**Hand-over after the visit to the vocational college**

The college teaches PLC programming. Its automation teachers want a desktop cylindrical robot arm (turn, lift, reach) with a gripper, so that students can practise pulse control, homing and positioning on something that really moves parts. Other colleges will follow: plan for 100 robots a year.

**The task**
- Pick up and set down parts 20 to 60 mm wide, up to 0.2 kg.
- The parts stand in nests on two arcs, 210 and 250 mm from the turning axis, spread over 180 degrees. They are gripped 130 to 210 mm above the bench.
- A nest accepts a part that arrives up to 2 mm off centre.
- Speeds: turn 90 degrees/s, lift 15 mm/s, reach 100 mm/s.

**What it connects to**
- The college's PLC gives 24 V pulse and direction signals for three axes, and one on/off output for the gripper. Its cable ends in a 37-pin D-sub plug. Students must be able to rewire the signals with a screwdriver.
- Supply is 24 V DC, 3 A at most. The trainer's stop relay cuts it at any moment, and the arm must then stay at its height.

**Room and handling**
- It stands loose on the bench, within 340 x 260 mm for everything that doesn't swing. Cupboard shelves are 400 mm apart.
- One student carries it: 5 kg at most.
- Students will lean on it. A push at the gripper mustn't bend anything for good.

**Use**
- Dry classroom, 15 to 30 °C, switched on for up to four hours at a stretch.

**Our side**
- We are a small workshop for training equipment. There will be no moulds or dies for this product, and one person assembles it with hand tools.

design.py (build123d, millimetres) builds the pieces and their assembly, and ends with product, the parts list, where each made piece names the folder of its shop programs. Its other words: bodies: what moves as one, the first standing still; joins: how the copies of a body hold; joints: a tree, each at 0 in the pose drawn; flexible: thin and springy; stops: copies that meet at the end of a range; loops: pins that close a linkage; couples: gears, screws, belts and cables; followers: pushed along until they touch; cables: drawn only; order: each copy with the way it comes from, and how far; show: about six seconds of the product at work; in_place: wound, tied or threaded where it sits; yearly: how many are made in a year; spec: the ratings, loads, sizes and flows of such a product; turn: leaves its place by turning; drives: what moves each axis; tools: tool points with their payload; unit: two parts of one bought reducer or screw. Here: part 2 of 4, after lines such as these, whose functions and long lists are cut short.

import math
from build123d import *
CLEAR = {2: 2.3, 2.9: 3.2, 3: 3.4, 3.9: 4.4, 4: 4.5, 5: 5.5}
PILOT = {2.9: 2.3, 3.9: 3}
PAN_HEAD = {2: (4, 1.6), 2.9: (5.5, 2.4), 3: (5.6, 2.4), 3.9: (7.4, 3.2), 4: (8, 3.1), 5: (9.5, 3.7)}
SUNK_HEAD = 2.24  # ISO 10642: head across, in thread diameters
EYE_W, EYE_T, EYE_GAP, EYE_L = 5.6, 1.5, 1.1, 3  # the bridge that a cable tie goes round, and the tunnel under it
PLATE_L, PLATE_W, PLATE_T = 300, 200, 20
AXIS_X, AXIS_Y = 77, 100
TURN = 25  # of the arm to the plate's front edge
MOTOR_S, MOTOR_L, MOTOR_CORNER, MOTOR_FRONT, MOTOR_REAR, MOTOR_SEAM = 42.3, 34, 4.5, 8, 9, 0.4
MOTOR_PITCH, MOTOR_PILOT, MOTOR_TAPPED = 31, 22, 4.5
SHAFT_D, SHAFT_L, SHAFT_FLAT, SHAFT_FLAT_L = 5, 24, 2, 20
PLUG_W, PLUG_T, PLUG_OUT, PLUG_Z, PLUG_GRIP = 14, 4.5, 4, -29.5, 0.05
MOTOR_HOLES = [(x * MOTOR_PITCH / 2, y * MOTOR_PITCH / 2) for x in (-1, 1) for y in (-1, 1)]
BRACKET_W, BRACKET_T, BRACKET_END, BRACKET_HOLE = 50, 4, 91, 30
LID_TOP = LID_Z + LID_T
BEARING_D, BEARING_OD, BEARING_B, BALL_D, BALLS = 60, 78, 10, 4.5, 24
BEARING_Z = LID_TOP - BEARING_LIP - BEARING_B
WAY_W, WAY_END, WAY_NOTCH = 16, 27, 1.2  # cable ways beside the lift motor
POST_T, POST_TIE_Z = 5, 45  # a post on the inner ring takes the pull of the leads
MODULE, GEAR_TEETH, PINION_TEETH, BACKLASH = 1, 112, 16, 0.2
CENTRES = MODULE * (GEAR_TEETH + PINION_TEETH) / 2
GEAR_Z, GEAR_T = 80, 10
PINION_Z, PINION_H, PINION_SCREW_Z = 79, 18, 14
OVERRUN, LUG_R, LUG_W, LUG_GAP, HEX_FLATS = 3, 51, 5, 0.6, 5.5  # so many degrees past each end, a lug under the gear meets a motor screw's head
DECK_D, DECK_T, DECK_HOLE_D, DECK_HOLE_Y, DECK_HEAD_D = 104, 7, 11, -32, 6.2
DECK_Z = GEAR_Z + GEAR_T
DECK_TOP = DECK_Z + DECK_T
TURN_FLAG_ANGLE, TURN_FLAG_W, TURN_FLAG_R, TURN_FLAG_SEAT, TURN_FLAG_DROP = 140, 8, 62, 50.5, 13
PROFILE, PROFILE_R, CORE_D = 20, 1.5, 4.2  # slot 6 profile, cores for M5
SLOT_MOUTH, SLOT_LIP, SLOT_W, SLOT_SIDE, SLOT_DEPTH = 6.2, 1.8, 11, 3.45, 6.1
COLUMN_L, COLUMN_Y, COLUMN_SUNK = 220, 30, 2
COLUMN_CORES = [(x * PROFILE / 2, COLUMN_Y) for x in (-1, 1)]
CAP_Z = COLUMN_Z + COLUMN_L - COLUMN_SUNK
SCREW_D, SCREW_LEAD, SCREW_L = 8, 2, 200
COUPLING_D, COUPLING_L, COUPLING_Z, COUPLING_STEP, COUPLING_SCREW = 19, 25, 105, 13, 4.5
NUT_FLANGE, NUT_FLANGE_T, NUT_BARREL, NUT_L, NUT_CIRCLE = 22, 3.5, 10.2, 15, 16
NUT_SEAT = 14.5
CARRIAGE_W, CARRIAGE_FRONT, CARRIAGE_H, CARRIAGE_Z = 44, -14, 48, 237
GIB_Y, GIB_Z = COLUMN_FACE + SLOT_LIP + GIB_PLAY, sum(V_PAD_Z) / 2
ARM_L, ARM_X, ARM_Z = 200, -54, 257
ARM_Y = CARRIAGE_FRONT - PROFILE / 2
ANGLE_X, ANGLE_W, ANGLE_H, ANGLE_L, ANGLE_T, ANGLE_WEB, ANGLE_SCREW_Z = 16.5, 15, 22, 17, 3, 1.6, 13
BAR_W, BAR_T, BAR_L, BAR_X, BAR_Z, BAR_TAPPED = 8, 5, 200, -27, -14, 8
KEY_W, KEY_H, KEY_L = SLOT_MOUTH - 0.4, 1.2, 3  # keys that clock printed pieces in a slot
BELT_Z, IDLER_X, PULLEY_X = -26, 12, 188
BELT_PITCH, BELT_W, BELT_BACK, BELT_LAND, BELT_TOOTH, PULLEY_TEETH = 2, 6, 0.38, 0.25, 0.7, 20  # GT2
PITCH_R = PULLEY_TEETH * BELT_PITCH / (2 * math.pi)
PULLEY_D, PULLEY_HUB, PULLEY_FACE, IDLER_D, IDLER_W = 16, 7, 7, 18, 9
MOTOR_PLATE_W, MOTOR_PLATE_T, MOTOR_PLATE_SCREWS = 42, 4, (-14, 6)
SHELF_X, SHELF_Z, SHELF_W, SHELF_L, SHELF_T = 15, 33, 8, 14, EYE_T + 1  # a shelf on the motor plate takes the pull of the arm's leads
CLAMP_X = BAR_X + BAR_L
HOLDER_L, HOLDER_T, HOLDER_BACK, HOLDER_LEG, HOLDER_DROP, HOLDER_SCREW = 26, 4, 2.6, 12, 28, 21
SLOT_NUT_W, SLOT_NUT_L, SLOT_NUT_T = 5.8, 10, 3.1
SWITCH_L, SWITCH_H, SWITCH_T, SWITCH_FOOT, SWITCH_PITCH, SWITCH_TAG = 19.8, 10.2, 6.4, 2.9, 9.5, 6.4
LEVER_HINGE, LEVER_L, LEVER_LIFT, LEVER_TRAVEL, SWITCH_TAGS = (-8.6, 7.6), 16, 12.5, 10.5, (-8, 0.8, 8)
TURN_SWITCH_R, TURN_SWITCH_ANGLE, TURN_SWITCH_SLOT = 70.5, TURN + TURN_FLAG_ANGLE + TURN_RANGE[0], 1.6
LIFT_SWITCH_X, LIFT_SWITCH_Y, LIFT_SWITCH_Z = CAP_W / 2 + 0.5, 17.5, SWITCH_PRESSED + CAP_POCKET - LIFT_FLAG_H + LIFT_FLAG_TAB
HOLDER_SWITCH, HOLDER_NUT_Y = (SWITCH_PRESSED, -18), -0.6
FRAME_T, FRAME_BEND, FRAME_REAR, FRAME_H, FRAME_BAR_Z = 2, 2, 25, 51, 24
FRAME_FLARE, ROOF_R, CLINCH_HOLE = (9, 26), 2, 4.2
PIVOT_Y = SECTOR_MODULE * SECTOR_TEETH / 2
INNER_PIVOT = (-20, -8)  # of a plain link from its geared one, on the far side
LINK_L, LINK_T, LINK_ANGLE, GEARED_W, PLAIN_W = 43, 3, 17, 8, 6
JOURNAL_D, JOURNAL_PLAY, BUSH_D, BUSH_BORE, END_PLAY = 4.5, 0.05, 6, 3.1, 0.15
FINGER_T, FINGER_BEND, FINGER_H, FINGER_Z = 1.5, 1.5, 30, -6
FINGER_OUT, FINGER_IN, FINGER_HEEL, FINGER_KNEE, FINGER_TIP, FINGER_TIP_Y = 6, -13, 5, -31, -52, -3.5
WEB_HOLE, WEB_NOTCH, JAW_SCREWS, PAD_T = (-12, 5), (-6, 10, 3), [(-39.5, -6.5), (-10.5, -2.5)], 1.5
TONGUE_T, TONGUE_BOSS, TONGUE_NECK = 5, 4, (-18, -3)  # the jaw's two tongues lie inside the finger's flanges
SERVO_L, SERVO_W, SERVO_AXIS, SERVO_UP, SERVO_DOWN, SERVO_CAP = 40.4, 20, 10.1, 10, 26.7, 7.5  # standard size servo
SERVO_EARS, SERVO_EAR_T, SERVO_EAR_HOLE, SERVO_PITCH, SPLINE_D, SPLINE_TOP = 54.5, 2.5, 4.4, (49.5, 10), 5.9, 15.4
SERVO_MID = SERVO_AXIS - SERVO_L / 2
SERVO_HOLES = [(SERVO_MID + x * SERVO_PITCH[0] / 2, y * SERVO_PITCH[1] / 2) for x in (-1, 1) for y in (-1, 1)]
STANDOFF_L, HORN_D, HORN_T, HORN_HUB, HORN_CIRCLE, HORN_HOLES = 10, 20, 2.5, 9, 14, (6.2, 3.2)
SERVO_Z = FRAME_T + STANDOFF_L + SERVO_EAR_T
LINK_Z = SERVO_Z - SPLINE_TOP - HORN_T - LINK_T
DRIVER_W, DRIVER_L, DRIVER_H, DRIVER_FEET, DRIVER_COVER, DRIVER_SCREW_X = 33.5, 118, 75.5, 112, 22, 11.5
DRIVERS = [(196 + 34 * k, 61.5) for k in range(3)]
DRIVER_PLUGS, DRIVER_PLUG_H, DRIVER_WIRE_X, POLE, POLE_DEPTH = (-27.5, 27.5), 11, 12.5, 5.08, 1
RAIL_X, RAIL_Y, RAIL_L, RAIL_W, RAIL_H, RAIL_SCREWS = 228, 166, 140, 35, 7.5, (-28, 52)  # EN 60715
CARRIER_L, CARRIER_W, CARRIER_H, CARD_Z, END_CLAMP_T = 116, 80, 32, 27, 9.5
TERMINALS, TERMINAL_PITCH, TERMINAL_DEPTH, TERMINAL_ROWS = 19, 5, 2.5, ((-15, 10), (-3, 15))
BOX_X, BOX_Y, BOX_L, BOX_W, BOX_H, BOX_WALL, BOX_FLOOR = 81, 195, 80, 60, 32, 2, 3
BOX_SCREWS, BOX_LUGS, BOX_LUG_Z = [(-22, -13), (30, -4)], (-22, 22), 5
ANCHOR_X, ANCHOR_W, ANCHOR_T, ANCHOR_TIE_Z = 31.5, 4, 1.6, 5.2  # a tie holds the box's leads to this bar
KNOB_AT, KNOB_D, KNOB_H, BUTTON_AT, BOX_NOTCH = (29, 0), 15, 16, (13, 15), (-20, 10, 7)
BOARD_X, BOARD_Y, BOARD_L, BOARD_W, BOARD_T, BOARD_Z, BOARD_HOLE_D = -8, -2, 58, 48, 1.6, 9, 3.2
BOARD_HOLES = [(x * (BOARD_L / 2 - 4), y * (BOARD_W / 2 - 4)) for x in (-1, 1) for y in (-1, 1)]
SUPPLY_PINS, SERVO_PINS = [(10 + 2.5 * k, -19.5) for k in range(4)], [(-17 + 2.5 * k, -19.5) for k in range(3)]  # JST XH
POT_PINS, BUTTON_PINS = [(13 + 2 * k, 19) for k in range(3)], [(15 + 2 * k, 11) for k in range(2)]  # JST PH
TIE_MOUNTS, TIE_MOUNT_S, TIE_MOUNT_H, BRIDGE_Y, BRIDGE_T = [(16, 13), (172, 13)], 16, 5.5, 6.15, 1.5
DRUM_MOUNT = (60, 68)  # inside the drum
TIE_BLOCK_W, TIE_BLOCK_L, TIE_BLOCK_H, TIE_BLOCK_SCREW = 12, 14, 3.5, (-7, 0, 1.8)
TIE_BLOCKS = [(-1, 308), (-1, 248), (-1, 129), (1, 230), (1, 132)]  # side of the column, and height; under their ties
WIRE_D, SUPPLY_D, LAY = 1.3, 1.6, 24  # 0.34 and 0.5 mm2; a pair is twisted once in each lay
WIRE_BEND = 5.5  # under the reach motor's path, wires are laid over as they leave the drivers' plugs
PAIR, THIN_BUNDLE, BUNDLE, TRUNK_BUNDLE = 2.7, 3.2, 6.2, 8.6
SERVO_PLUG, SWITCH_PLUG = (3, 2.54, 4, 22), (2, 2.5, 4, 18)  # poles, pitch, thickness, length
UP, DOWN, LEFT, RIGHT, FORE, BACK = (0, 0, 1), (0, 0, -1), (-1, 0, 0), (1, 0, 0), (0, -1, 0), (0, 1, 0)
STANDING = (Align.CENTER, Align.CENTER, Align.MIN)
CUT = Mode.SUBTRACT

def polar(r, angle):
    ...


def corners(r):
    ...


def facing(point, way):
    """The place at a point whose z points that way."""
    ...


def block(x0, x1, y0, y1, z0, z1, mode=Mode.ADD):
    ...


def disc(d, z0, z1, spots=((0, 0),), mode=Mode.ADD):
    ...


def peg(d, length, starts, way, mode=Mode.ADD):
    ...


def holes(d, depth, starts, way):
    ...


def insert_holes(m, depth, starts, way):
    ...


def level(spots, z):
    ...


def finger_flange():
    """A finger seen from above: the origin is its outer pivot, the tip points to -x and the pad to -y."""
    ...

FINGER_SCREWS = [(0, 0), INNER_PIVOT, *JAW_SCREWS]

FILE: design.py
def make_finger():
    with BuildPart() as finger:
        with BuildSketch(Plane.YZ):
            with Locations((FINGER_OUT, 0)):
                RectangleRounded(60, FINGER_H, FINGER_BEND + FINGER_T, align=(Align.MAX, Align.CENTER))
            with Locations((FINGER_OUT - FINGER_T, 0)):
                RectangleRounded(60, FINGER_H - 2 * FINGER_T, FINGER_BEND, align=(Align.MAX, Align.CENTER), mode=CUT)
        extrude(amount=60, both=True)
        extrude(finger_flange(), amount=FINGER_H, both=True, mode=Mode.INTERSECT)
        disc(BUSH_BORE, -FINGER_H, FINGER_H, FINGER_SCREWS, CUT)
        with BuildSketch(Plane.XZ):
            with Locations((WEB_HOLE[0], 0)):
                Circle(WEB_HOLE[1] / 2)
            with Locations((WEB_NOTCH[0], 0)):  # the geared link's end shows here
                RectangleRounded(20, *WEB_NOTCH[1:], align=(Align.MIN, Align.CENTER))
        extrude(amount=-FINGER_OUT, mode=CUT)
    return finger.part


JAW_H = FINGER_H - 2 * FINGER_T


def make_jaw_block():
    with BuildPart() as jaw:
        with BuildSketch():
            Polygon((FINGER_KNEE, FINGER_OUT), (FINGER_TIP, FINGER_TIP_Y), (FINGER_TIP, FINGER_IN), (FINGER_KNEE, FINGER_IN), align=None)
            fillet(vertices().sort_by(Axis.Y)[-1], 0.6)
        extrude(amount=JAW_H / 2, both=True)
        with BuildSketch(Plane.XY.offset(-JAW_H / 2), Plane.XY.offset(JAW_H / 2 - TONGUE_T)):
            (x, y), flat = JAW_SCREWS[1], FINGER_OUT - FINGER_T - FINGER_BEND
            Polygon((FINGER_KNEE, TONGUE_NECK[1]), TONGUE_NECK, (x - TONGUE_BOSS, y - TONGUE_BOSS), (x + TONGUE_BOSS, y - TONGUE_BOSS), (x + TONGUE_BOSS, flat), (FINGER_KNEE, flat), align=None)
        extrude(amount=TONGUE_T)
        insert_holes(3, JAW_H, level(JAW_SCREWS, JAW_H / 2), DOWN)
    return jaw.part


def make_jaw_pad():
    with BuildPart() as pad:
        with BuildSketch():
            RectangleRounded(FINGER_KNEE - FINGER_TIP, JAW_H, 1)
        extrude(amount=PAD_T)
    return pad.part


# ---------------------------------------------------------------- control box
def make_box_floor():
    inside_l, inside_w = BOX_L - 2 * BOX_WALL - 0.4, BOX_W - 2 * BOX_WALL - 0.4
    posts = [(BOARD_X + x, BOARD_Y + y) for x, y in BOARD_HOLES]
    with BuildPart() as floor:
        with BuildSketch():
            RectangleRounded(inside_l, inside_w, 1.5)
        extrude(amount=BOX_FLOOR)
        disc(6.5, 0, BOARD_Z, posts)
        holes(PILOT[2.9], BOARD_Z, level(posts, BOARD_Z), DOWN)
        for x in BOX_LUGS:
            block(x - 3.5, x + 3.5, inside_w / 2 - 8, inside_w / 2, 0, BOX_LUG_Z + 3)
            holes(PILOT[2.9], 8, [(x, inside_w / 2, BOX_LUG_Z)], FORE)
        disc(CLEAR[3.9], 0, BOX_FLOOR, BOX_SCREWS, CUT)
        with Locations((ANCHOR_X, BOX_NOTCH[0], 0)):
            block(-2, 2, -6, 6, 0, BOX_FLOOR, CUT)
            block(-2, 2, -ANCHOR_W / 2, ANCHOR_W / 2, BOX_FLOOR - ANCHOR_T, BOX_FLOOR)
    return floor.part


def make_box_cover():
    with BuildPart() as cover:
        with BuildSketch():
            RectangleRounded(BOX_L, BOX_W, 3)
        extrude(amount=BOX_H)
        chamfer(cover.edges().group_by(Axis.Z)[-1], 0.8)
        with BuildSketch():
            RectangleRounded(BOX_L - 2 * BOX_WALL, BOX_W - 2 * BOX_WALL, 1)
        extrude(amount=BOX_H - BOX_WALL, mode=CUT)
        holes(7.3, BOX_WALL, [(*KNOB_AT, BOX_H)], DOWN)
        holes(7.3, BOX_WALL, [(BOX_L / 2, *BUTTON_AT)], LEFT)
        block(BOX_L / 2 - BOX_WALL, BOX_L / 2, BOX_NOTCH[0] - BOX_NOTCH[1] / 2, BOX_NOTCH[0] + BOX_NOTCH[1] / 2, 0, BOX_FLOOR + BOX_NOTCH[2], CUT)
        holes(CLEAR[2.9], BOX_WALL, [(x, BOX_W / 2, BOX_LUG_Z) for x in BOX_LUGS], FORE)
        with BuildSketch(Plane.XZ.offset(-BOX_W / 2)):  # vents in the rear wall
            with Locations((0, BOX_H / 2)), GridLocations(5, 0, 9, 1):
                SlotOverall(18, 2, rotation=90)
        extrude(amount=BOX_WALL, mode=CUT)
    return cover.part


def make_servo_board():
    with BuildPart() as board:
        with BuildSketch():
            Rectangle(BOARD_L, BOARD_W)
        extrude(amount=BOARD_T)
        disc(BOARD_HOLE_D, 0, BOARD_T, BOARD_HOLES, CUT)
    return board.part


# ---------------------------------------------------------------- bought: screws and small parts
def cross_recess(top, across):
    with Locations((0, 0, top)):
        for turn in (0, 90):
            Box(across, across / 4, across * 0.8, rotation=(0, 0, turn), mode=CUT)


def hexagon(flats, z0, z1, mode=Mode.ADD):
    with BuildSketch(Plane.XY.offset(z0), mode=Mode.PRIVATE) as section:
        RegularPolygon(flats / 2, 6, major_radius=False)
    extrude(section.sketch, amount=z1 - z0, mode=mode)


def make_pan_screw(d, length, pointed=False):
    head, high = PAN_HEAD[d]
    tip = [(0.1 * d, -length), (d / 2, 0.8 * d - length)] if pointed else [(0.38 * d, -length), (d / 2, 0.12 * d - length)]
    with BuildPart() as screw:
        with BuildSketch(Plane.XZ):
            Polygon((0, -length), *tip, (d / 2, 0), (head / 2, 0), (head / 2, 0.45 * high), (0.43 * head, 0.8 * high), (0.3 * head, high), (0, high), align=None)
        revolve()
        cross_recess(high, 0.52 * head)
    return screw.part


def make_sunk_screw(d, length):
    head = SUNK_HEAD * d
    with BuildPart() as screw:
        with BuildSketch(Plane.XZ):
            Polygon((0, -length), (d / 2, -length), (d / 2, (d - head) / 2), (head / 2, 0), (0, 0), align=None)
        revolve()
        hexagon(0.64 * d, -0.4 * d, 0, CUT)
    return screw.part


def make_cap_screw(d, length):
    with BuildPart() as screw:
        disc(d, -length, 0)
        disc(1.5 * d + 1, 0, d)
        hexagon(d / 2 + 1, 0.45 * d, d, CUT)
    return screw.part


def make_hexagon_screw(length):
    with BuildPart() as screw:
        disc(3, -length, 0)
        hexagon(HEX_FLATS, 0, 2)
    return screw.part


def make_button_screw(length):
    with BuildPart() as screw:
        with BuildSketch(Plane.XZ):
            Polygon((0, -length), (1.5, -length), (1.5, 0), (2.85, 0), (2.85, 0.3), (2.2, 1.15), (1.3, 1.65), (0, 1.65), align=None)
        revolve()
        hexagon(2, 0.6, 1.65, CUT)
    return screw.part


def make_set_screw(d, length):
    with BuildPart() as screw:
        disc(d, -length, 0)
        hexagon(d / 2, -2, 0, CUT)
    return screw.part


def make_sleeve(bore, outside, z0, z1):
    """Washer or heat-set insert."""
    with BuildPart() as sleeve:
        disc(outside, z0, z1)
        disc(bore, z0, z1, mode=CUT)
    return sleeve.part


def make_nut(d, flats, high, collar=0):
    """Hexagon nut or standoff; a lock nut has a collar."""
    with BuildPart() as nut:
        hexagon(flats, 0, high)
        if collar:
            disc(0.94 * flats, high, high + collar)
        disc(d, 0, high + collar, mode=CUT)
    return nut.part


def make_clinch_nut():
    with BuildPart() as nut:
        disc(6.3, 0, 1.5)
        disc(CLINCH_HOLE, -0.9, 0)
        disc(3, -0.9, 1.5, mode=CUT)
    return nut.part


def make_slot_nut(d):
    """Hammer nut for slot 6; the slot runs along x and its lips lie on z = 0."""
    with BuildPart() as nut:
        block(-SLOT_NUT_W / 2, SLOT_NUT_W / 2, -SLOT_NUT_L / 2, SLOT_NUT_L / 2, -SLOT_NUT_T, 0)
        chamfer(nut.edges().filter_by(Axis.X).group_by(Axis.Z)[0], 1)
        block(-SLOT_NUT_W / 2, SLOT_NUT_W / 2, -SLOT_NUT_W / 2, SLOT_NUT_W / 2, 0, 1.3)
        disc(d, -SLOT_NUT_T, 1.3, mode=CUT)
    return nut.part


def make_tie_mount():
    half = TIE_MOUNT_S / 2
    with BuildPart() as mount:
        block(-half, half, -half, half, 0, 2)
        fillet(mount.edges().filter_by(Axis.Z), 1)
        block(-6.5, 6.5, -7.3, 7.3, 2, TIE_MOUNT_H)
        block(-2.5, 2.5, -half, half, 2, TIE_MOUNT_H - BRIDGE_T, CUT)
        disc(10, 3, TIE_MOUNT_H, mode=CUT)
        disc(8, 2, 3)
        disc(CLEAR[3.9], 0, 3, mode=CUT)
    return mount.part


def make_tie_block():
    """Screwed cable tie block, keyed to slot 6; the slot runs along x, and the profile's face is z = 0."""
    base, (x, _, seat) = TIE_BLOCK_H - EYE_T - EYE_GAP, TIE_BLOCK_SCREW
    with BuildPart() as mount:
        block(EYE_L - TIE_BLOCK_L, EYE_L, -TIE_BLOCK_W / 2, TIE_BLOCK_W / 2, 0, base)
        block(EYE_L - TIE_BLOCK_L, -EYE_L, -TIE_BLOCK_W / 2, TIE_BLOCK_W / 2, base, seat)
        block(-EYE_L, EYE_L, -EYE_W / 2, EYE_W / 2, base, TIE_BLOCK_H)
        block(-EYE_L / 2, EYE_L / 2, -EYE_W, EYE_W, base, base + EYE_GAP, CUT)
        block(-EYE_L, EYE_L, -KEY_W / 2, KEY_W / 2, -SLOT_LIP, 0)
        holes(CLEAR[3], seat, [(x, 0, 0)], UP)
    return mount.part


def make_cable_tie(bundle, bridge=None):
    """Closed round a bundle that runs along z, and round a bridge (width, thickness) under it; the head lies toward x."""
    r = bundle / 2
    with BuildSketch() as held:
        Circle(r)
        if bridge:
            side = [(0, r), (-r, bridge[0] / 2), (-r - bridge[1], bridge[0] / 2)]
            Polygon(*side, *[(x, -y) for x, y in side[::-1]], align=None)
    with BuildPart() as tie:
        block(r, r + 3.6, -2.3, 2.3, -2.2, 2.2)
        fillet(tie.edges().filter_by(Axis.X), 0.8)
        block(r + 0.8, r + 3.6, -1.2, 1.2, -1.4, 1.4, CUT)  # the ratchet's window
        block(r, r + 3.6, -0.4, 0.4, -1.25, 1.25)  # the tail, cut flush
        with BuildSketch():
            add(held.sketch)
            offset(amount=0.8)
        extrude(amount=1.25, both=True)
        extrude(held.sketch, amount=3, both=True, mode=CUT)
    return tie.part


def plug_poles(poles, pitch, z):
    return [((k - (poles - 1) / 2) * pitch, 0, z) for k in range(poles)]


def make_inline_plug(poles, pitch, thick, long):
    """Plug and socket, mated, on a lead that runs along z."""
    with BuildPart() as plug:
        with BuildSketch():
            RectangleRounded(poles * pitch + 2, thick, 0.6)
        extrude(amount=long / 2, both=True)
        block(-pitch / 2, pitch / 2, thick / 2, thick / 2 + 0.8, -long / 4, 0)  # key
        holes(WIRE_D + 0.2, 1, plug_poles(poles, pitch, -long / 2), UP)
        holes(WIRE_D + 0.2, 1, plug_poles(poles, pitch, long / 2), DOWN)
    return plug.part


# ---------------------------------------------------------------- bought: drives
def motor_slice(z0, z1, inset=0):
    with BuildSketch(Plane.XY.offset(z0), mode=Mode.PRIVATE) as section:
        Rectangle(MOTOR_S - 2 * inset, MOTOR_S - 2 * inset)
        chamfer(section.vertices(), MOTOR_CORNER)
    extrude(section.sketch, amount=z1 - z0)


def make_motor_flange():
    with BuildPart() as flange:
        motor_slice(-MOTOR_FRONT, 0)
        disc(MOTOR_PILOT, 0, 2)
        disc(SHAFT_D + 0.1, 1 - MOTOR_FRONT, 2, mode=CUT)
        disc(9, 1.4, 2, mode=CUT)
        holes(3, MOTOR_TAPPED, level(MOTOR_HOLES, 0), DOWN)
    return flange.part


def make_motor_stator():
    with BuildPart() as stator:
        motor_slice(-MOTOR_L, -MOTOR_FRONT, MOTOR_SEAM)
        motor_slice(-MOTOR_L, MOTOR_REAR - MOTOR_L)  # the rear cap
        motor_slice(MOTOR_REAR + MOTOR_SEAM - MOTOR_L, -MOTOR_FRONT)
        block((PLUG_GRIP - PLUG_W) / 2, (PLUG_W - PLUG_GRIP) / 2, -MOTOR_S / 2, 4 - MOTOR_S / 2, PLUG_Z - PLUG_T / 2, PLUG_Z + PLUG_T / 2, CUT)
        holes(5.6, 1.2, level(MOTOR_HOLES, -MOTOR_L), UP)
    return stator.part


def make_motor_shaft():
    with BuildPart() as shaft:
        disc(SHAFT_D, 1.2 - MOTOR_FRONT, SHAFT_L)
        chamfer(shaft.edges().sort_by(Axis.Z)[-1], 0.3)
        block(-SHAFT_D, SHAFT_D, SHAFT_FLAT, SHAFT_D, SHAFT_L - SHAFT_FLAT_L, SHAFT_L, CUT)
    return shaft.part


def make_motor_plug():
    with BuildPart() as plug:
        block(-PLUG_W / 2, PLUG_W / 2, -MOTOR_S / 2 - PLUG_OUT, 4 - MOTOR_S / 2, PLUG_Z - PLUG_T / 2, PLUG_Z + PLUG_T / 2)
    return plug.part


BALL_CIRCLE = (BEARING_D + BEARING_OD) / 2


def bearing_race(bore, outside):
    with BuildPart() as race:
        with BuildSketch(Plane.XZ):
            with Locations(((bore + outside) / 4, BEARING_B / 2)):
                Rectangle((outside - bore) / 2, BEARING_B)
            chamfer(vertices(), 0.3)
            with Locations((BALL_CIRCLE / 2, BEARING_B / 2)):
                Circle(BALL_D / 2 + 0.02, mode=CUT)
        revolve()
    return race.part


def make_bearing_outer():
    return bearing_race(BALL_CIRCLE + 0.6 * BALL_D, BEARING_OD)


def make_bearing_inner():
    return bearing_race(BEARING_D, BALL_CIRCLE - 0.6 * BALL_D)


def make_bearing_balls():
    with BuildPart() as balls:
        disc(BALL_CIRCLE + 1.6, BEARING_B / 2 - 0.5, BEARING_B / 2 + 3)
        disc(BALL_CIRCLE - 1.6, 0, BEARING_B, mode=CUT)
        with Locations((0, 0, BEARING_B / 2)), PolarLocations(BALL_CIRCLE / 2, BALLS):
            Sphere(BALL_D / 2, rotation=(0, 90, 0))
    return balls.part


def make_lead_screw():
    """The thread's cross-section, wound up one turn after another."""
    crest, root = SCREW_D / 2, SCREW_D / 2 - SCREW_LEAD / 2
    with BuildSketch() as section:
        with BuildLine():
            ThreePointArc(polar(crest, -65), polar(crest, 0), polar(crest, 65))
            ThreePointArc(polar(crest, 65), polar((crest + root) / 2, 90), polar(root, 115))
            ThreePointArc(polar(root, 115), polar(root, 180), polar(root, 245))
            ThreePointArc(polar(root, 245), polar((crest + root) / 2, 270), polar(crest, 295))
        make_face()
    turn = Solid.extrude_linear_with_rotation(section.face(), (0, 0, 0), (0, 0, SCREW_LEAD), 360)
    foot, top = turn.faces().filter_by(GeomType.PLANE).sort_by(Axis.Z)
    flanks = turn.faces().filter_by(GeomType.PLANE, reverse=True)
    skin = [Pos(0, 0, z) * flank for z in range(0, SCREW_L, SCREW_LEAD) for flank in flanks]
    with BuildPart() as screw:
        add(Solid(Shell([foot, Pos(0, 0, SCREW_L - SCREW_LEAD) * top, *skin])), clean=False)
    return screw.part


def make_lead_nut():
    """The flange seats upward on z = 0."""
    with BuildPart() as nut:
        disc(NUT_FLANGE, -NUT_FLANGE_T, 0)
        disc(NUT_BARREL, -NUT_FLANGE_T - 1.5, NUT_L - NUT_FLANGE_T - 1.5)
        disc(SCREW_D + 0.1, -NUT_L, NUT_L, mode=CUT)
        disc(3.5, -NUT_FLANGE_T, 0, corners(NUT_CIRCLE / 2), CUT)
    return nut.part


COUPLING_SCREWS = [(SHAFT_FLAT, COUPLING_SCREW), (SCREW_D / 2, COUPLING_L - COUPLING_SCREW)]  # tip from the axis, height


def make_coupling():
    with BuildPart() as coupling:
        disc(COUPLING_D, 0, COUPLING_L)
        chamfer(coupling.edges().filter_by(GeomType.CIRCLE), 0.5)
        disc(SHAFT_D, 0, COUPLING_STEP, mode=CUT)
        disc(SCREW_D, COUPLING_STEP, COUPLING_L, mode=CUT)
        holes(4, COUPLING_D, [(0, 0, z) for _, z in COUPLING_SCREWS], FORE)
    return coupling.part


def pulley_teeth(z):
    with BuildSketch(Plane.XY.offset(z), mode=Mode.PRIVATE) as section:
        Circle(PITCH_R - BELT_LAND)
        with PolarLocations(PITCH_R - BELT_LAND, PULLEY_TEETH, 180 / PULLEY_TEETH):
            Rectangle(1.5, 1.3, mode=CUT)
    extrude(section.sketch, amount=PULLEY_FACE)


def make_pulley():
    with BuildPart() as pulley:
        disc(PULLEY_D, 0, PULLEY_HUB + 1)
        pulley_teeth(PULLEY_HUB + 1)
        disc(PULLEY_D, PULLEY_HUB + 1 + PULLEY_FACE, PULLEY_HUB + 2 + PULLEY_FACE)
        disc(SHAFT_D, 0, 20, mode=CUT)
        holes(3, PULLEY_D, [(0, 0, PULLEY_HUB / 2)], BACK)
    return pulley.part


def make_idler():
    with BuildPart() as idler:
        for s in (-1, 1):
            disc(IDLER_D, *sorted((s * PULLEY_FACE / 2, s * (IDLER_W / 2 - 0.25))))
        pulley_teeth(-PULLEY_FACE / 2)
        disc(7.1, -IDLER_W, IDLER_W, mode=CUT)
    return idler.part


def make_idler_sleeve():
    return make_sleeve(5, 7, -IDLER_W / 2, IDLER_W / 2)


def make_belt():
    """Round the idler at the origin and the pulley along x."""
    run, wrap = PULLEY_X - IDLER_X, math.pi * PITCH_R

    def along(s, h):
        half, s = divmod(s, run + wrap)
        x, y = (s, PITCH_R + h) if s < run else (run + (PITCH_R + h) * math.sin((s - run) / PITCH_R), (PITCH_R + h) * math.cos((s - run) / PITCH_R))
        return (run - x, -y) if half else (x, y)

    tooth = [(-0.62, 0), (-0.35, BELT_TOOTH), (0.35, BELT_TOOTH), (0.62, 0)]
    teeth = round(2 * (run + wrap) / BELT_PITCH)
    with BuildPart() as belt:
        with BuildSketch():
            with Locations((run / 2, 0)):
                SlotCenterToCenter(run, 2 * (PITCH_R + BELT_BACK))
            Polygon(*[along((k + 0.5) * BELT_PITCH + u, -BELT_LAND - depth) for k in range(teeth) for u, depth in tooth][::-1], align=None, mode=CUT)
        extrude(amount=BELT_W / 2, both=True)
    return belt.part


def servo_slice(z0, z1):
    with BuildSketch(Plane.XY.offset(z0), mode=Mode.PRIVATE) as section:
        with Locations((SERVO_MID, 0)):
            RectangleRounded(SERVO_L, SERVO_W, 1)
    extrude(section.sketch, amount=z1 - z0)


def make_servo_case():
    """Gear cover with the ears, and bottom cap; the ears' underside lies on z = 0."""
    with BuildPart() as case:
        servo_slice(0, SERVO_UP)
        servo_slice(-SERVO_DOWN, SERVO_CAP - SERVO_DOWN)
        with BuildSketch():
            with Locations((SERVO_MID, 0)):
                RectangleRounded(SERVO_EARS, SERVO_W, 1.5)
        extrude(amount=SERVO_EAR_T)
        disc(SERVO_EAR_HOLE, 0, SERVO_EAR_T, SERVO_HOLES, CUT)
        disc(13, SERVO_UP, SERVO_UP + 1.6)
        disc(SPLINE_D + 0.1, SERVO_UP - 3, SPLINE_TOP, mode=CUT)
        block(SERVO_AXIS, SERVO_AXIS + 2, -3, 3, SERVO_CAP - SERVO_DOWN - 3.5, SERVO_CAP - SERVO_DOWN)  # the lead's sleeve
    return case.part


def make_servo_middle():
    with BuildPart() as middle:
        servo_slice(SERVO_CAP - SERVO_DOWN, 0)
    return middle.part


def make_servo_output():
    with BuildPart() as output:
        disc(SPLINE_D, SERVO_UP - 2.9, SPLINE_TOP)
        holes(3, 5, [(0, 0, SPLINE_TOP)], DOWN)
    return output.part


def make_servo_horn():
    with BuildPart() as horn:
        disc(HORN_D, SPLINE_TOP, SPLINE_TOP + HORN_T)
        disc(HORN_HUB, SPLINE_TOP - 3.5, SPLINE_TOP)
        disc(SPLINE_D, 0, SPLINE_TOP, mode=CUT)
        disc(3.2, 0, 30, mode=CUT)
        disc(3, SPLINE_TOP, 30, [(s * HORN_CIRCLE / 2, 0) for s in (-1, 1)], CUT)
    return horn.part


# ---------------------------------------------------------------- bought: electrics
def make_switch_case():
    top = SWITCH_H - SWITCH_FOOT
    with BuildPart() as case:
        block(-SWITCH_L / 2, SWITCH_L / 2, -SWITCH_FOOT, top, 0, SWITCH_T)
        chamfer(case.edges().filter_by(Axis.Z), 0.4)
        disc(2.35, 0, SWITCH_T, [(s * SWITCH_PITCH / 2, 0) for s in (-1, 1)], CUT)
        disc(1.3, 1.3, SWITCH_T - 1.3, [LEVER_HINGE], CUT)
        block(-4, -1, top - 2.8, top, SWITCH_T / 2 - 1.1, SWITCH_T / 2 + 1.1, CUT)
    return case.part


def make_switch_lever():
    with BuildPart() as lever:
        with Locations(Location((*LEVER_HINGE, SWITCH_T / 2), (0, 0, LEVER_LIFT))):
            Cylinder(0.6, 3.6)
            block(0, LEVER_L, -0.15, 0.15, -1.8, 1.8)
            peg(2, 2.5, [(6, 0, 0)], FORE)  # the plunger
    return lever.part


def make_switch_tags():
    with BuildPart() as tags:
        for x in SWITCH_TAGS:
            block(x - 0.25, x + 0.25, -SWITCH_FOOT - SWITCH_TAG, -SWITCH_FOOT, 1.6, SWITCH_T - 1.6)
        holes(1.6, SWITCH_L, [(-SWITCH_L / 2, 2.2 - SWITCH_FOOT - SWITCH_TAG, SWITCH_T / 2)], RIGHT)
    return tags.part


def make_driver_case():
    """Cover and finned heat sink, standing on its narrow side."""
    half, cover = DRIVER_L / 2, DRIVER_L / 2 - 9
    with BuildPart() as case:
        block(0, DRIVER_W, -half, half, 0, 3)
        block(DRIVER_COVER, DRIVER_COVER + 3, -half, half, 0, DRIVER_H)
        for k in range(1, 14):
            top = 2 + (DRIVER_H - 2) * k / 13
            block(DRIVER_COVER, DRIVER_W, -half, half, top - 2, top)
        block(0.5, DRIVER_COVER, -cover, cover, 3, DRIVER_H)
        block(DRIVER_COVER - 0.4, DRIVER_COVER, -cover, cover, DRIVER_H - 1, DRIVER_H, CUT)
        with Locations(*[(10.5, s * cover, z + 3.8 * k) for s in (-1, 1) for z in (10, 50) for k in range(5)]):
            Box(14, 4, 2, mode=CUT)  # vents
        with BuildSketch():  # open slots in the feet
            with Locations(*[(DRIVER_SCREW_X, s * half) for s in (-1, 1)]):
                SlotCenterToCenter(DRIVER_L - DRIVER_FEET, CLEAR[3.9], rotation=90)
        extrude(amount=3, mode=CUT)
    return case.part


def make_driver_plugs():
    """Six-pole power and signal plugs."""
    top = DRIVER_H + DRIVER_PLUG_H
    with BuildPart() as plugs:
        for y in DRIVER_PLUGS:
            poles = [y + (k - 2.5) * POLE for k in range(6)]
            block(8, 17, y - 3 * POLE, y + 3 * POLE, DRIVER_H, top)
            block(2, 8, y - 3 * POLE, y + 3 * POLE, DRIVER_H + 3, top)
            holes(3, POLE_DEPTH, [(DRIVER_WIRE_X, v, top) for v in poles], DOWN)
            holes(3.6, 2, [(2, v, top - 4) for v in poles], RIGHT)
            with Locations(*[(5, v + POLE / 2, top) for v in poles[:-1]]):
                Box(6, 0.6, 1, mode=CUT)
    return plugs.part


def make_driver_switches():
    with BuildPart() as bank:
        block(10, 17, -10, 10, DRIVER_H, DRIVER_H + 3)
        with Locations((13.5, 0, DRIVER_H + 3)), GridLocations(0, 2.3, 1, 8):
            Box(3.5, 1.3, 2, mode=CUT)
    return bank.part


def make_din_rail():
    with BuildPart() as rail:
        with BuildSketch(Plane.YZ):
            side = [(13.5, 0), (13.5, RAIL_H - 1), (RAIL_W / 2, RAIL_H - 1), (RAIL_W / 2, RAIL_H), (12.5, RAIL_H), (12.5, 1)]
            Polygon(*side, *[(-y, z) for y, z in side[::-1]], align=None)
        extrude(amount=RAIL_L / 2, both=True)
        disc(CLEAR[3.9], 0, 1, [(x, 0) for x in RAIL_SCREWS], CUT)
    return rail.part


def rail_foot(x0, x1, top):
    """Foot that hooks under the rail's edges."""
    block(x0, x1, -RAIL_W / 2 - 4, RAIL_W / 2 + 4, RAIL_H - 3, top)
    block(x0, x1, -RAIL_W / 2, RAIL_W / 2, RAIL_H - 1, RAIL_H, CUT)
    block(x0, x1, 1.5 - RAIL_W / 2, RAIL_W / 2 - 1.5, 0, RAIL_H, CUT)


def make_end_clamp():
    with BuildPart() as clamp:
        rail_foot(-END_CLAMP_T / 2, END_CLAMP_T / 2, CARRIER_H - 3)
        with Locations((0, 0, CARRIER_H - 3)), GridLocations(0, 26, 1, 2):
            Box(END_CLAMP_T, 5, 6, mode=CUT)
        holes(5, 8, [(0, 0, CARRIER_H - 3)], DOWN)
    return clamp.part


def make_terminal_carrier():
    half_l, half_w = CARRIER_L / 2, CARRIER_W / 2
    with BuildPart() as carrier:
        for s in (-1, 1):
            rail_foot(*sorted((s * half_l, s * (half_l - 10))), 14)
        block(-half_l, half_l, -half_w, half_w, 13, CARRIER_H - 1)
        block(3 - half_l, half_l - 3, 3 - half_w, half_w - 3, CARD_Z, CARD_Z + BOARD_T, CUT)  # the card's groove
        block(4.5 - half_l, half_l - 4.5, 4.5 - half_w, half_w - 4.5, 15, CARRIER_H, CUT)
        with Locations((0, 0, CARRIER_H - 1)), GridLocations(CARRIER_L - 3, CARRIER_W - 6, 2, 2):
            Box(3, 6, 2, align=STANDING)
    return carrier.part


def make_terminal_card():
    with BuildPart() as card:
        block(3 - CARRIER_L / 2, CARRIER_L / 2 - 3, 3 - CARRIER_W / 2, CARRIER_W / 2 - 3, CARD_Z, CARD_Z + BOARD_T)
        disc(4, CARD_Z, CARRIER_H, [(x * (CARRIER_L / 2 - 8), y) for x in (-1, 1) for y in (-30, 8, 30)], CUT)
    return card.part


def terminal(row, k):
    """Place of a screw terminal's wire entry on the terminal board."""
    y, high = TERMINAL_ROWS[row]
    return ((k - (TERMINALS - 1) / 2) * TERMINAL_PITCH, y - 4.5, CARD_Z + BOARD_T + high - 2.8)


def make_terminal_blocks():
    floor = CARD_Z + BOARD_T
    with BuildPart() as blocks:
        block(-TERMINALS * TERMINAL_PITCH / 2, TERMINALS * TERMINAL_PITCH / 2, TERMINAL_ROWS[0][0], TERMINAL_ROWS[1][0], floor, floor + 8)
        for row, (y, high) in enumerate(TERMINAL_ROWS):
            entries = [terminal(row, k) for k in range(TERMINALS)]
            block(-TERMINALS * TERMINAL_PITCH / 2, TERMINALS * TERMINAL_PITCH / 2, y - 4.5, y + 4.5, floor, floor + high)
            holes(3.4, 1, [(x, y + 1, floor + high) for x, _, _ in entries], DOWN)
            with Locations(*entries):
                Box(3, 2 * TERMINAL_DEPTH, 3, mode=CUT)
    return blocks.part


def make_terminal_socket():
    """37-pin D-sub socket for the PLC's cable."""
    floor, y = CARD_Z + BOARD_T, 27
    with BuildPart() as socket:
        block(-29, 29, y - 5.3, y + 5.3, floor, floor + 6)
        block(-34.7, 34.7, y - 6.25, y + 6.25, floor + 6, floor + 7)
        with BuildSketch(Plane.XY.offset(floor + 7)):
            with Locations((0, y)):
                Trapezoid(55.4, 8.3, 80)
            fillet(vertices(), 2.5)
        extrude(amount=6)
        with BuildSketch(Plane.XY.offset(floor + 13)):
            with Locations((0, y)):
                Trapezoid(54 - PLUG_GRIP, 7 - PLUG_GRIP, 80)
            fillet(vertices(), 2)
        extrude(amount=-3, mode=CUT)
        for s in (-1, 1):
            with Locations((s * 31.75, y, 0)):
                disc(5, floor, floor + 12)
                disc(2.8, floor + 7, floor + 12, mode=CUT)
    return socket.part


def make_terminal_contacts():
    floor, y = CARD_Z + BOARD_T + 10, 27
    with BuildPart() as insert:
        with BuildSketch(Plane.XY.offset(floor)):
            with Locations((0, y)):
                Trapezoid(54, 7, 80)
            fillet(vertices(), 2)
        extrude(amount=3)
        with Locations(*[(1.385 * (k - 18), y + (1.4 if k % 2 else -1.4), floor + 3) for k in range(37)]):
            Box(1.1, 1.1, 3, mode=CUT)
    return insert.part


def make_pot_body():
    """16 mm potentiometer; the panel's back lies on z = 0."""
    with BuildPart() as pot:
        disc(16.5, -9, 0)
        block(-13, 0, -7.5, 7.5, -3, -1.5)
        disc(7, 0, 6)
        disc(6.1, -2, 6, mode=CUT)
    return pot.part


def make_pot_shaft():
    with BuildPart() as shaft:
        disc(6, -1.9, 15)
        block(-3, 3, 1.5, 3, 8, 15, CUT)
    return shaft.part


def make_knob():
    with BuildPart() as knob:
        with BuildSketch():
            Circle(KNOB_D / 2)
            with PolarLocations(KNOB_D / 2 + 0.3, 18):
                Circle(0.8, mode=CUT)
        extrude(amount=KNOB_H - 1)
        disc(12.5, 0, 4, mode=CUT)
        disc(6, 0, 12, mode=CUT)
        block(-3, 3, 1.5, 3.5, 6, 12)
    return knob.part


def make_knob_cap():
    with BuildPart() as cap:
        disc(KNOB_D - 0.5, KNOB_H - 1, KNOB_H)
        chamfer(cap.edges().sort_by(Axis.Z)[-1], 0.4)
        block(-0.4, 0.4, -7, -2, KNOB_H - 0.3, KNOB_H, CUT)
    return cap.part


def make_push_button():
    """7 mm panel button; the panel's back lies on z = 0."""
    with BuildPart() as button:
        disc(9.5, -10, 0)
        disc(7, 0, 6)
        disc(6, 6, 11)
        chamfer(button.edges().sort_by(Axis.Z)[-1], 0.6)
        with Locations((0, 0, -12)), GridLocations(0, 4, 1, 2):
            Box(2, 0.4, 4)
    return button.part


# ---------------------------------------------------------------- places
BENCH = Location()
HUB = Pos(AXIS_X, AXIS_Y, 0)
TURRET = HUB * Rot(0, 0, TURN)

ARM = TURRET * Pos(ARM_X, ARM_Y, ARM_Z)
GRIPPER = ARM * Pos(BAR_X - FRAME_REAR, 0, BAR_Z - FRAME_BAR_Z)
RAIL = Pos(RAIL_X, RAIL_Y, PLATE_T)
BOX = Pos(BOX_X, BOX_Y, PLATE_T)
BOARD = BOX * Pos(BOARD_X, BOARD_Y, BOARD_Z)
POT = BOX * Pos(*KNOB_AT, BOX_H - BOX_WALL)
BUTTON = BOX * facing((BOX_L / 2 - BOX_WALL, *BUTTON_AT), RIGHT)
TURN_FLAG = TURRET * Rot(0, 0, TURN_FLAG_ANGLE) * Pos(TURN_FLAG_SEAT, 0, DECK_Z + DECK_T / 2)
HOLDER = ARM * Pos(CLAMP_X, -PROFILE / 2, 0)
IDLER = ARM * Plane((IDLER_X, 0, BELT_Z), RIGHT, FORE).location
MOTORS = [HUB * Pos(CENTRES, 0, LID_TOP - BRACKET_T) * Rot(0, 0, 90),
          TURRET * Pos(0, 0, DECK_Z) * Rot(0, 0, 180),
          ARM * Plane((PULLEY_X, PROFILE / 2 + MOTOR_PLATE_T, BELT_Z), LEFT, FORE).location]
PINION_PHASE = (180 - TURN * GEAR_TEETH / PINION_TEETH + 180 / PINION_TEETH) % (360 / PINION_TEETH)
SHAFTS = [HUB * Pos(CENTRES, 0, LID_TOP - BRACKET_T) * Rot(0, 0, PINION_PHASE), *MOTORS[1:]]
PINION = SHAFTS[0] * Pos(0, 0, PINION_Z - LID_TOP + BRACKET_T)
PULLEY = MOTORS[2] * Pos(0, 0, PROFILE / 2 + MOTOR_PLATE_T - PULLEY_HUB - 1 - PULLEY_FACE / 2)
COUPLING = TURRET * Pos(0, 0, COUPLING_Z)
LEAD_NUT = TURRET * Pos(0, 0, CARRIAGE_Z + NUT_SEAT)
GIBS = [TURRET * Plane((x, GIB_Y, CARRIAGE_Z + GIB_Z), RIGHT, BACK).location for x, _ in COLUMN_CORES]
BLOCKS = [TURRET * Plane((side * PROFILE, COLUMN_Y, z), UP, (side, 0, 0)).location for side, z in TIE_BLOCKS]
MOUNTS = [Pos(x, y, PLATE_T) for x, y in TIE_MOUNTS] + [Pos(*DRUM_MOUNT, PLATE_T) * Rot(0, 0, -90)]
MOTOR_PLATE = ARM * Pos(PULLEY_X, PROFILE / 2, BELT_Z)
SWITCHES = [HUB * Rot(0, 0, TURN_SWITCH_ANGLE) * Plane((TURN_SWITCH_R, 0, LID_TOP + SWITCH_T), FORE, DOWN).location,
            TURRET * Plane((LIFT_SWITCH_X, LIFT_SWITCH_Y, CAP_Z + LIFT_SWITCH_Z), FORE, RIGHT).location,
            HOLDER * Plane((HOLDER_SWITCH[0], -HOLDER_T - SWITCH_T, HOLDER_SWITCH[1]), DOWN, BACK).location]
ANGLES = [TURRET * Pos(s * ANGLE_X, CARRIAGE_FRONT, ARM_Z + PROFILE / 2) for s in (-1, 1)]
SERVO = GRIPPER * Plane((0, -PIVOT_Y, SERVO_Z), FORE, DOWN).location
HORN = SERVO * Rot(0, 0, LINK_ANGLE)
SIDES = (-1, 1)  # near finger, far finger
GEARED = [GRIPPER * Pos(0, s * PIVOT_Y, LINK_Z) * Rot(0, 0, s * (90 + LINK_ANGLE)) for s in SIDES]
PLAIN = [GRIPPER * Pos(INNER_PIVOT[0], s * (PIVOT_Y + INNER_PIVOT[1]), LINK_Z) * Rot(0, 0, s * (90 + LINK_ANGLE)) for s in SIDES]
KNUCKLE = polar(LINK_L, 90 + LINK_ANGLE)
FINGERS = [GRIPPER * Pos(KNUCKLE[0], s * (PIVOT_Y + KNUCKLE[1]), FINGER_Z) * Rot(90 - 90 * s, 0, 0) for s in SIDES]
FINGER_PIVOTS = [link * Pos(LINK_L, 0, -END_PLAY) for pair in zip(GEARED, PLAIN) for link in pair]
FRAME_PIVOTS = [link * Pos(0, 0, -END_PLAY) for link in (*PLAIN, GEARED[1])]


def at(frame, point=(0, 0, 0)):
    """A point of a frame, on the bench."""
    return [round(v, 3) for v in (frame * Pos(*point)).position]


def way(frame, direction):
    """A direction of a frame, on the bench."""
    return [round(v, 6) + 0 for v in (frame * Pos(*direction)).position - frame.position]


def spread(frame, points, direction):
    return [frame * facing(p, direction) for p in points]


def switch_holes(k, z, direction):
    return spread(SWITCHES[k], [(s * SWITCH_PITCH / 2, 0, z) for s in (-1, 1)], direction)


def switch_nuts(k, z, direction):
    """Their flats lie along the slots."""
    return [SWITCHES[k] * Plane((s * SWITCH_PITCH / 2, 0, z), BACK, direction).location for s in (-1, 1)]


def in_slot(x, direction):
    """A slot nut in the arm's slot that opens that way."""
    return ARM * Plane(Vector(x, 0, 0) + Vector(direction) * (PROFILE / 2 - SLOT_LIP), RIGHT, direction).location


# ---------------------------------------------------------------- wiring
# A way point is (body, place, heading); a route is a list of them.
def on(body, frame, *points):
    """Way points that move with a body; a fourth entry gives the heading there."""
    return [(body, Vector(at(frame, p[:3])), Vector(way(frame, p[3])).normalized() if p[3:] else None) for p in points]


def bench(*points):
    return on("base", BENCH, *points)


def turret(*points):
    return on("turret", TURRET, *points)


def route(*stretches):
    """Joins way points; one without a heading takes the mean of the ways in and out."""
    points = [p for stretch in stretches for p in stretch]
    steps = [(b[1] - a[1]).normalized() for a, b in zip(points, points[1:])]
    return [(body, place, heading or (a + b).normalized()) for (body, place, heading), a, b in zip(points, steps[:1] + steps, steps + steps[-1:])]


def reverse(points):
    return [(body, place, heading and -heading) for body, place, heading in points[::-1]]


def divided(points, step):
    """Adds way points on the curve between those of one body."""
    out = points[:1]
    for a, b in zip(points, points[1:]):
        span = (b[1] - a[1]).length
        count = math.ceil(span / step) if a[0] == b[0] else 1
        curve = Edge.make_bezier(a[1], a[1] + a[2] * span / 3, b[1] - b[2] * span / 3, b[1])
        out += [(a[0], curve @ (k / count), curve % (k / count)) for k in range(1, count)] + [b]
    return out


def strands(points, count, d, lay=math.inf):
    """So many routes of diameter d, laid round one and twisted once in each lay."""
    out, side, run, radius = [[] for _ in range(count)], Vector(2, 1, 1), 0, d / 2 / math.sin(math.pi / count)
    for (body, place, heading), before in zip(points, points[:1] + points):
        side = (side - heading * side.dot(heading)).normalized()
        run += (place - before[1]).length * (body == before[0])
        for k, strand in enumerate(out):
            x, y = polar(1, 360 * (k / count + run / lay))
            outward = side * x + heading.cross(side) * y
            strand.append((body, place + outward * radius, (heading + heading.cross(outward) * (math.tau * radius / lay)).normalized()))
    return out


def wire(colour, points, d=WIRE_D):
    return {"d": d, "finish": f"{colour} plastic", "through": [[body, [round(v, 2) for v in place], [round(v, 3) for v in heading]] for body, place, heading in route(points)]}


def laid_over(pole, heading):
    """The quarter circle by which a level wire with that heading comes down into a pole."""
    body, place, down = pole
    ahead = Vector(heading).normalized()
    return [(body, place + (ahead * (x - 1) - down * y) * WIRE_BEND, ahead * y + down * x) for x, y in (polar(1, angle) for angle in (90, 45, 0))]


def lead(colours, starts, points, ends, twisted=False, d=WIRE_D, over=None):
    """One wire for each colour, from its own start along a common route to its own end; with over, it comes in level with that heading."""
    tails = [laid_over(end, over) if over else [end] for end in ends]
    common = route(starts[:1], points, tails[0][:1])[1:-1]
    cores = strands(divided(common, LAY / 3), len(colours), d, LAY) if twisted else strands(common, len(colours), d)
    return [wire(colour, [start, *core, *tail], d) for colour, start, core, tail in zip(colours, starts, cores, tails)]


def tie(point, head):
    """The place of a tie or an inline plug on a way point."""
    _, place, heading = point
    return Plane(place, Vector(head) - heading * heading.dot(Vector(head)), heading).location


def motor_pins(k, body):
    return on(body, MOTORS[k], *[(x, -MOTOR_S / 2 - PLUG_OUT, PLUG_Z, FORE) for x in (-5, -1, 1, 5)])


def switch_tags(k, body):
    """Common and normally closed."""
    return on(body, SWITCHES[k], *[(x, -SWITCH_FOOT - SWITCH_TAG, SWITCH_T / 2, FORE) for x in SWITCH_TAGS[::2]])


def driver_poles(k, plug, poles):
    """Plug 0: four motor poles, 24 V and 0 V. Plug 1: enable, direction and pulse, minus and plus of each."""
    x, y = DRIVERS[k]
    return bench(*[(x + DRIVER_WIRE_X, y + DRIVER_PLUGS[plug] + (n - 2.5) * POLE, PLATE_T + DRIVER_H + DRIVER_PLUG_H - POLE_DEPTH, DOWN) for n in poles])


def terminals(row, numbers):
    return on("base", RAIL * Pos(0, TERMINAL_DEPTH, 0), *[(*terminal(row, k), BACK) for k in numbers])


def socket(pins):
    return on("base", BOARD, *[(x, y, BOARD_T, DOWN) for x, y in pins])


def plug_ends(place, end, plug=SERVO_PLUG):
    """Where the wires end at one end of an inline plug."""
    poles, pitch, _, long = plug
    return on(*place, *[(*p, UP) for p in plug_poles(poles, pitch, end * (long / 2 - 1))])


def switch_lead(colours, k, body, to_plug, from_plug, poles):
    """A home switch's twisted pair, in two lengths that meet at its plug."""
    return [*lead(colours, switch_tags(k, body), to_plug, plug_ends(SWITCH_PLUGS[k], -1, SWITCH_PLUG), True),
            *lead(colours, plug_ends(SWITCH_PLUGS[k], 1, SWITCH_PLUG), from_plug, terminals(0, poles), True)]


def on_block(k, bundle=BUNDLE):
    """The way point of a bundle that is tied to one of the column's blocks."""
    return on("turret", BLOCKS[k], (0, 0, TIE_BLOCK_H + bundle / 2, LEFT))


def jumper(colour, start, end, high, d=WIRE_D):
    """An arch between two poles."""
    return wire(colour, [*reverse([start]), ("base", (start[1] + end[1]) / 2 + Vector(0, 0, high), None), end], d)


def low_jumper(colour, start, end, d=WIRE_D):
    """A level bow between two poles, to the rear."""
    return wire(colour, [*reverse(laid_over(start, (-1, -1, 0))), *laid_over(end, (1, -1, 0))], d)


def into_drum(x, y):
    """Through the deck's hole and down the front cable way."""
    return turret((x * 0.6, DECK_HOLE_Y + y, DECK_TOP, DOWN), (x * 0.8, DECK_HOLE_Y + y + 1, DECK_Z - 1), (x, 3 - WAY_END, GEAR_Z - 4, DOWN), (x, 3 - WAY_END, BEARING_Z - 4, DOWN))


RED, BLUE, GREEN, DARK, YELLOW, ORANGE, BROWN, WHITE = "#d8363c", "#2f6fb5", "#22553f", "#1c1a1c", "#f2c431", "#ee7a55", "#8a3a2a", "#efefef"
PHASES = (RED, BLUE, GREEN, DARK)
# The trunk hangs free from the inner ring's post to the mount in the drum, and twists there.
TRUNK = route(turret((0, TRUNK_BUNDLE / 2 - WAY_END, POST_TIE_Z, DOWN)), bench((AXIS_X, AXIS_Y - 2, 30, (-2, 2, -1)), (64, 90, 27)), on("base", MOUNTS[2], (0, BRIDGE_Y, TIE_MOUNT_H + TRUNK_BUNDLE / 2, RIGHT)),
              bench((76, 52, 42), (76, 38, 38), (76, 29, 29), (85, 27, 26), (109, 33, 26, (3, 1, 0))))
RISER = route(bench((129, 46, 36), (164, 38, 62), (189, 29, 87), (199, 14, 103), (220, 17, 109, (5, 1, 1))))
FLOOR_RUN = route(bench((127, 42, 25), (151, 57, 25), (163, 66, 25), (178, 80, 25), (181, 100, 25, BACK)))
# The arch hangs free from the motor plate's shelf to the column's upper right block: 215 long, for a span of 142 at most.
ARCH = route(on("arm", MOTOR_PLATE, (SHELF_X, MOTOR_PLATE_T + SHELF_L - EYE_W / 2, SHELF_Z + BUNDLE / 2, LEFT)), on("arm", TURRET, (121, 10, 268), (59, 23, 320, (-3, 1, 2.3)), (45, 27, 314, (-3, 1, -10))),
             on_block(3), turret((27, 30, 197)), on_block(4), turret((37, 21, 110), (48, 2, 104, FORE)))
COLUMN_LEFT = route(on_block(1), turret((-27, 30, 205)), on_block(2), turret((-30, 24, 106), (-35, 3, 102), (-27, -15, 102), (-13, -26, 104, (3, -1, 0))))
ON_MOUNTS = [(x, y + BRIDGE_Y, PLATE_T + TIE_MOUNT_H + PAIR / 2, RIGHT) for x, y in TIE_MOUNTS]
SWITCH_RUN = route(bench((77, 162.5, 27), (40, 161, 23), (12, 140, 23), (3, 114, 23), (2, 70, 23), (1, 35, 24), ON_MOUNTS[0],
                         (69, 15, 23), (123, 17, 23), ON_MOUNTS[1], (188, 31, 24), (190, 60, 23), (189, 100, 27), (184, 120, 54), (185, 132, 58)))
LOW_ARCH, HIGH_ARCH = ((4, 115, 109.5, (-1, 3, 0)), (0, 129, 108), (-4, 137, 96, DOWN)), ((9, 109, 126), (-1, 122, 123), (-5, 129, 99, DOWN))
SIGNAL_RUNS = [route(on("base", Pos(x, 0, 0), *arch, (-3, 134, 72), (0, 143, 64, BACK))) for (x, _), arch in zip(DRIVERS, (LOW_ARCH, LOW_ARCH, HIGH_ARCH))]
SERVO_PLUGS = [("turret", tie(turret((-25, 30, 287, DOWN))[0], way(TURRET, BACK))), ("base", tie(bench((159, 187, 60, (-4, -2, -8)))[0], RIGHT))]
SWITCH_PLUGS = [("base", tie(bench((108, 161.5, 29, LEFT))[0], DOWN)),  # behind the drum and beside the column
                ("turret", tie(turret((-25, 36, 222, DOWN))[0], way(TURRET, LEFT))), ("turret", tie(turret((25, 36, 206, DOWN))[0], way(TURRET, LEFT)))]
HANK = route(turret((-36, 31.5, 279), (-42, 32, 265, DOWN), (-36, 32, 259, RIGHT), (-30, 33, 265, UP), (-35, 30, 279), (-43, 28, 293, UP), (-37, 28, 299, RIGHT), (-31, 28, 293, DOWN),
                    (-33.5, 29, 279), (-29, 28, 260)))
TRUNK_LEADS, RISER_LEADS, FLOOR_LEADS = strands(TRUNK, 5, 3), strands(divided(RISER, LAY / 2), 2, 3.2), strands(FLOOR_RUN, 3, 2.8)
ARCH_LEADS, LEFT_LEADS = strands(ARCH, 2, 3), strands(COLUMN_LEFT, 2, 3)
NOTCH_Y, NOTCH_Z = BOX_Y + BOX_NOTCH[0], PLATE_T + BOX_FLOOR + BOX_NOTCH[2] / 2

THIN_TIES = [tie(SWITCH_RUN[5], UP)] + [tie(run[2], LEFT) for run in SIGNAL_RUNS]
MOUNT_TIES = [tie(p, UP) for p in bench(*ON_MOUNTS)]
BLOCK_TIES = [tie(*on_block(k, BUNDLE if k else THIN_BUNDLE), way(place, UP)) for k, place in enumerate(BLOCKS)]
LOOSE_TIES = [tie(ARCH[3], way(TURRET, LEFT)), tie(COLUMN_LEFT[3], way(TURRET, LEFT)), tie(COLUMN_LEFT[-1], UP), *[tie(p, UP) for p in FLOOR_RUN[1:3]]]
LARGE_TIES = [tie(p, UP) for p in TRUNK[-2:] + on("base", BOX, (ANCHOR_X, BOX_NOTCH[0], ANCHOR_TIE_Z, LEFT))]
WHITE_TIES = [tie(RISER[0], UP), tie(RISER[2], UP), tie(*turret((-35, 30, 279, DOWN)), way(TURRET, LEFT))]


def harness():
    servo_lead = on("slide", SERVO, *[(SERVO_AXIS + 2, y * WIRE_D, SERVO_CAP - SERVO_DOWN - 2, RIGHT) for y in (-1, 0, 1)])
    return [
        *lead(PHASES, motor_pins(0, "base"), bench((177, 96, 47), (182, 80, 72), (184, 54, 98), (190, 40, 107)), driver_poles(0, 0, range(4)), over=RIGHT),
        *lead(PHASES, motor_pins(1, "turret"), turret((0, 32, 55, DOWN), (0, 24, 49, FORE), (0, -12, 52, FORE)) + TRUNK_LEADS[0] + RISER_LEADS[0] + bench((232, 27, 118)), driver_poles(1, 0, range(4))),
        *lead(PHASES, motor_pins(2, "arm"), on("arm", TURRET, (142, 21, 267), (158, 17, 269), (162, 7, 268)) + ARCH_LEADS[0]
              + turret((38, -9, 102), (18, -15, 111), (6, -25, 109)) + into_drum(1.5, 1.9) + TRUNK_LEADS[1] + RISER_LEADS[1] + bench((248, 22, 117), (264, 27, 118)), driver_poles(2, 0, range(4))),
        *switch_lead((YELLOW, DARK), 0, "base", bench((149, 152, 69), (139, 160, 42), (126, 161.5, 31)), SWITCH_RUN, (0, 1)),
        *switch_lead((YELLOW, YELLOW), 1, "turret", turret((19, 19, 342), (-5, 23, 354), (-28, 28, 347), (-38, 30, 329), (-38, 32, 305)) + HANK + LEFT_LEADS[0][:1],
                     LEFT_LEADS[0][2:] + into_drum(-4.3, 0) + TRUNK_LEADS[2][:5] + bench((70, 37, 38), (70, 26, 28)) + TRUNK_LEADS[2][7:] + FLOOR_LEADS[0] + bench((186, 113, 40), (190, 122, 56), (194, 132, 58)), (2, 3)),
        *switch_lead((ORANGE, ORANGE), 2, "arm", on("arm", TURRET, (152, -38, 240), (172, -18, 255), (168, -1, 265)) + ARCH_LEADS[1][:5],
                     ARCH_LEADS[1][6:] + turret((32, -19, 101), (11, -31, 104)) + into_drum(4.3, -0.8) + TRUNK_LEADS[3] + FLOOR_LEADS[1] + bench((190, 113, 40), (194, 123, 57), (203, 132, 58)), (4, 5)),
        *lead((BROWN, RED, ORANGE), servo_lead, on("slide", TURRET, (-98, -62, 243), (-87, -72, 229), (-72, -78, 214), (-54, -78, 209))
              + turret((-23, -63, 244, (0, 1, 2)), (-37, -48, 284), (-46, -26, 310), (-45, 0, 329), (-35, 19, 332), (-26, 29, 320)) + on_block(0, THIN_BUNDLE), plug_ends(SERVO_PLUGS[0], -1)),
        *lead((DARK, RED, WHITE), plug_ends(SERVO_PLUGS[0], 1), LEFT_LEADS[1] + into_drum(-1.5, -2) + TRUNK_LEADS[4] + FLOOR_LEADS[2]
              + bench((170, 122, 23), (153, 142, 23), (150, 182, 23), (162, 196, 30), (170, 197, 54), (180, 197, 72), (172, 193, 81, (-1, -0.4, -0.1))), plug_ends(SERVO_PLUGS[1], -1)),
        *lead((DARK, RED, WHITE), plug_ends(SERVO_PLUGS[1], 1), bench((146, 178, 36), (132, NOTCH_Y - 2, NOTCH_Z), (112, NOTCH_Y - 2, NOTCH_Z, LEFT), (103, NOTCH_Y - 2, 35.5, (-1, 0, 2)), (92, 173, 46), (68, 173, 46)), socket(SERVO_PINS[::-1])),
        *lead((RED, DARK, WHITE, BLUE), reverse(terminals(1, range(4))), bench((186, 143, 64), (172, 136, 59), (158, 138, 40), (148, 160, 27), (134, NOTCH_Y + 2, NOTCH_Z), (112, NOTCH_Y + 2, NOTCH_Z, LEFT), (103, NOTCH_Y + 2, 35.5, (-1, 0, 2)), (95, 177, 45)), socket(SUPPLY_PINS)),
        *lead((RED, YELLOW, DARK), on("base", POT, *[(-13, y, -2.25, LEFT) for y in (-5, 0, 5)]), bench((86, 204, 46)), socket(POT_PINS)),
        *lead((WHITE, DARK), on("base", BUTTON, *[(0, y, -14, DOWN) for y in (-2, 2)]), bench((95, 206, 39)), socket(BUTTON_PINS)),
        *lead((RED, DARK), reverse(terminals(0, (6, 7))), bench((211, 133, 60), (195, 126, 64), (188, 108, 74), (189, 70, 99), (192, 54, 108)), driver_poles(0, 0, (4, 5)), d=SUPPLY_D, over=RIGHT),
        *[low_jumper(colour, *driver_poles(0, 0, [pole]), *driver_poles(1, 0, [pole]), SUPPLY_D) for colour, pole in ((RED, 4), (DARK, 5))],
        *[jumper(colour, *driver_poles(1, 0, [pole]), *driver_poles(2, 0, [pole]), 13, SUPPLY_D) for colour, pole in ((RED, 4), (DARK, 5))],
        *[core for k, (first, over) in enumerate(((4, (1, -1, 0)), (9, (1, -1, 0)), (15, None)))
          for core in lead((ORANGE, YELLOW, BLUE), reverse(terminals(1, range(first, first + 3))), reverse(divided(SIGNAL_RUNS[k], LAY / 2)), driver_poles(k, 1, (5, 4, 2)), over=over)],
        *[jumper(ORANGE, *driver_poles(k, 1, (3, 5)), POLE) for k in range(3)],
        low_jumper(DARK, *driver_poles(0, 1, [5]), *driver_poles(1, 1, [5])), jumper(DARK, *driver_poles(1, 1, [5]), *driver_poles(2, 1, [5]), 13),
    ]
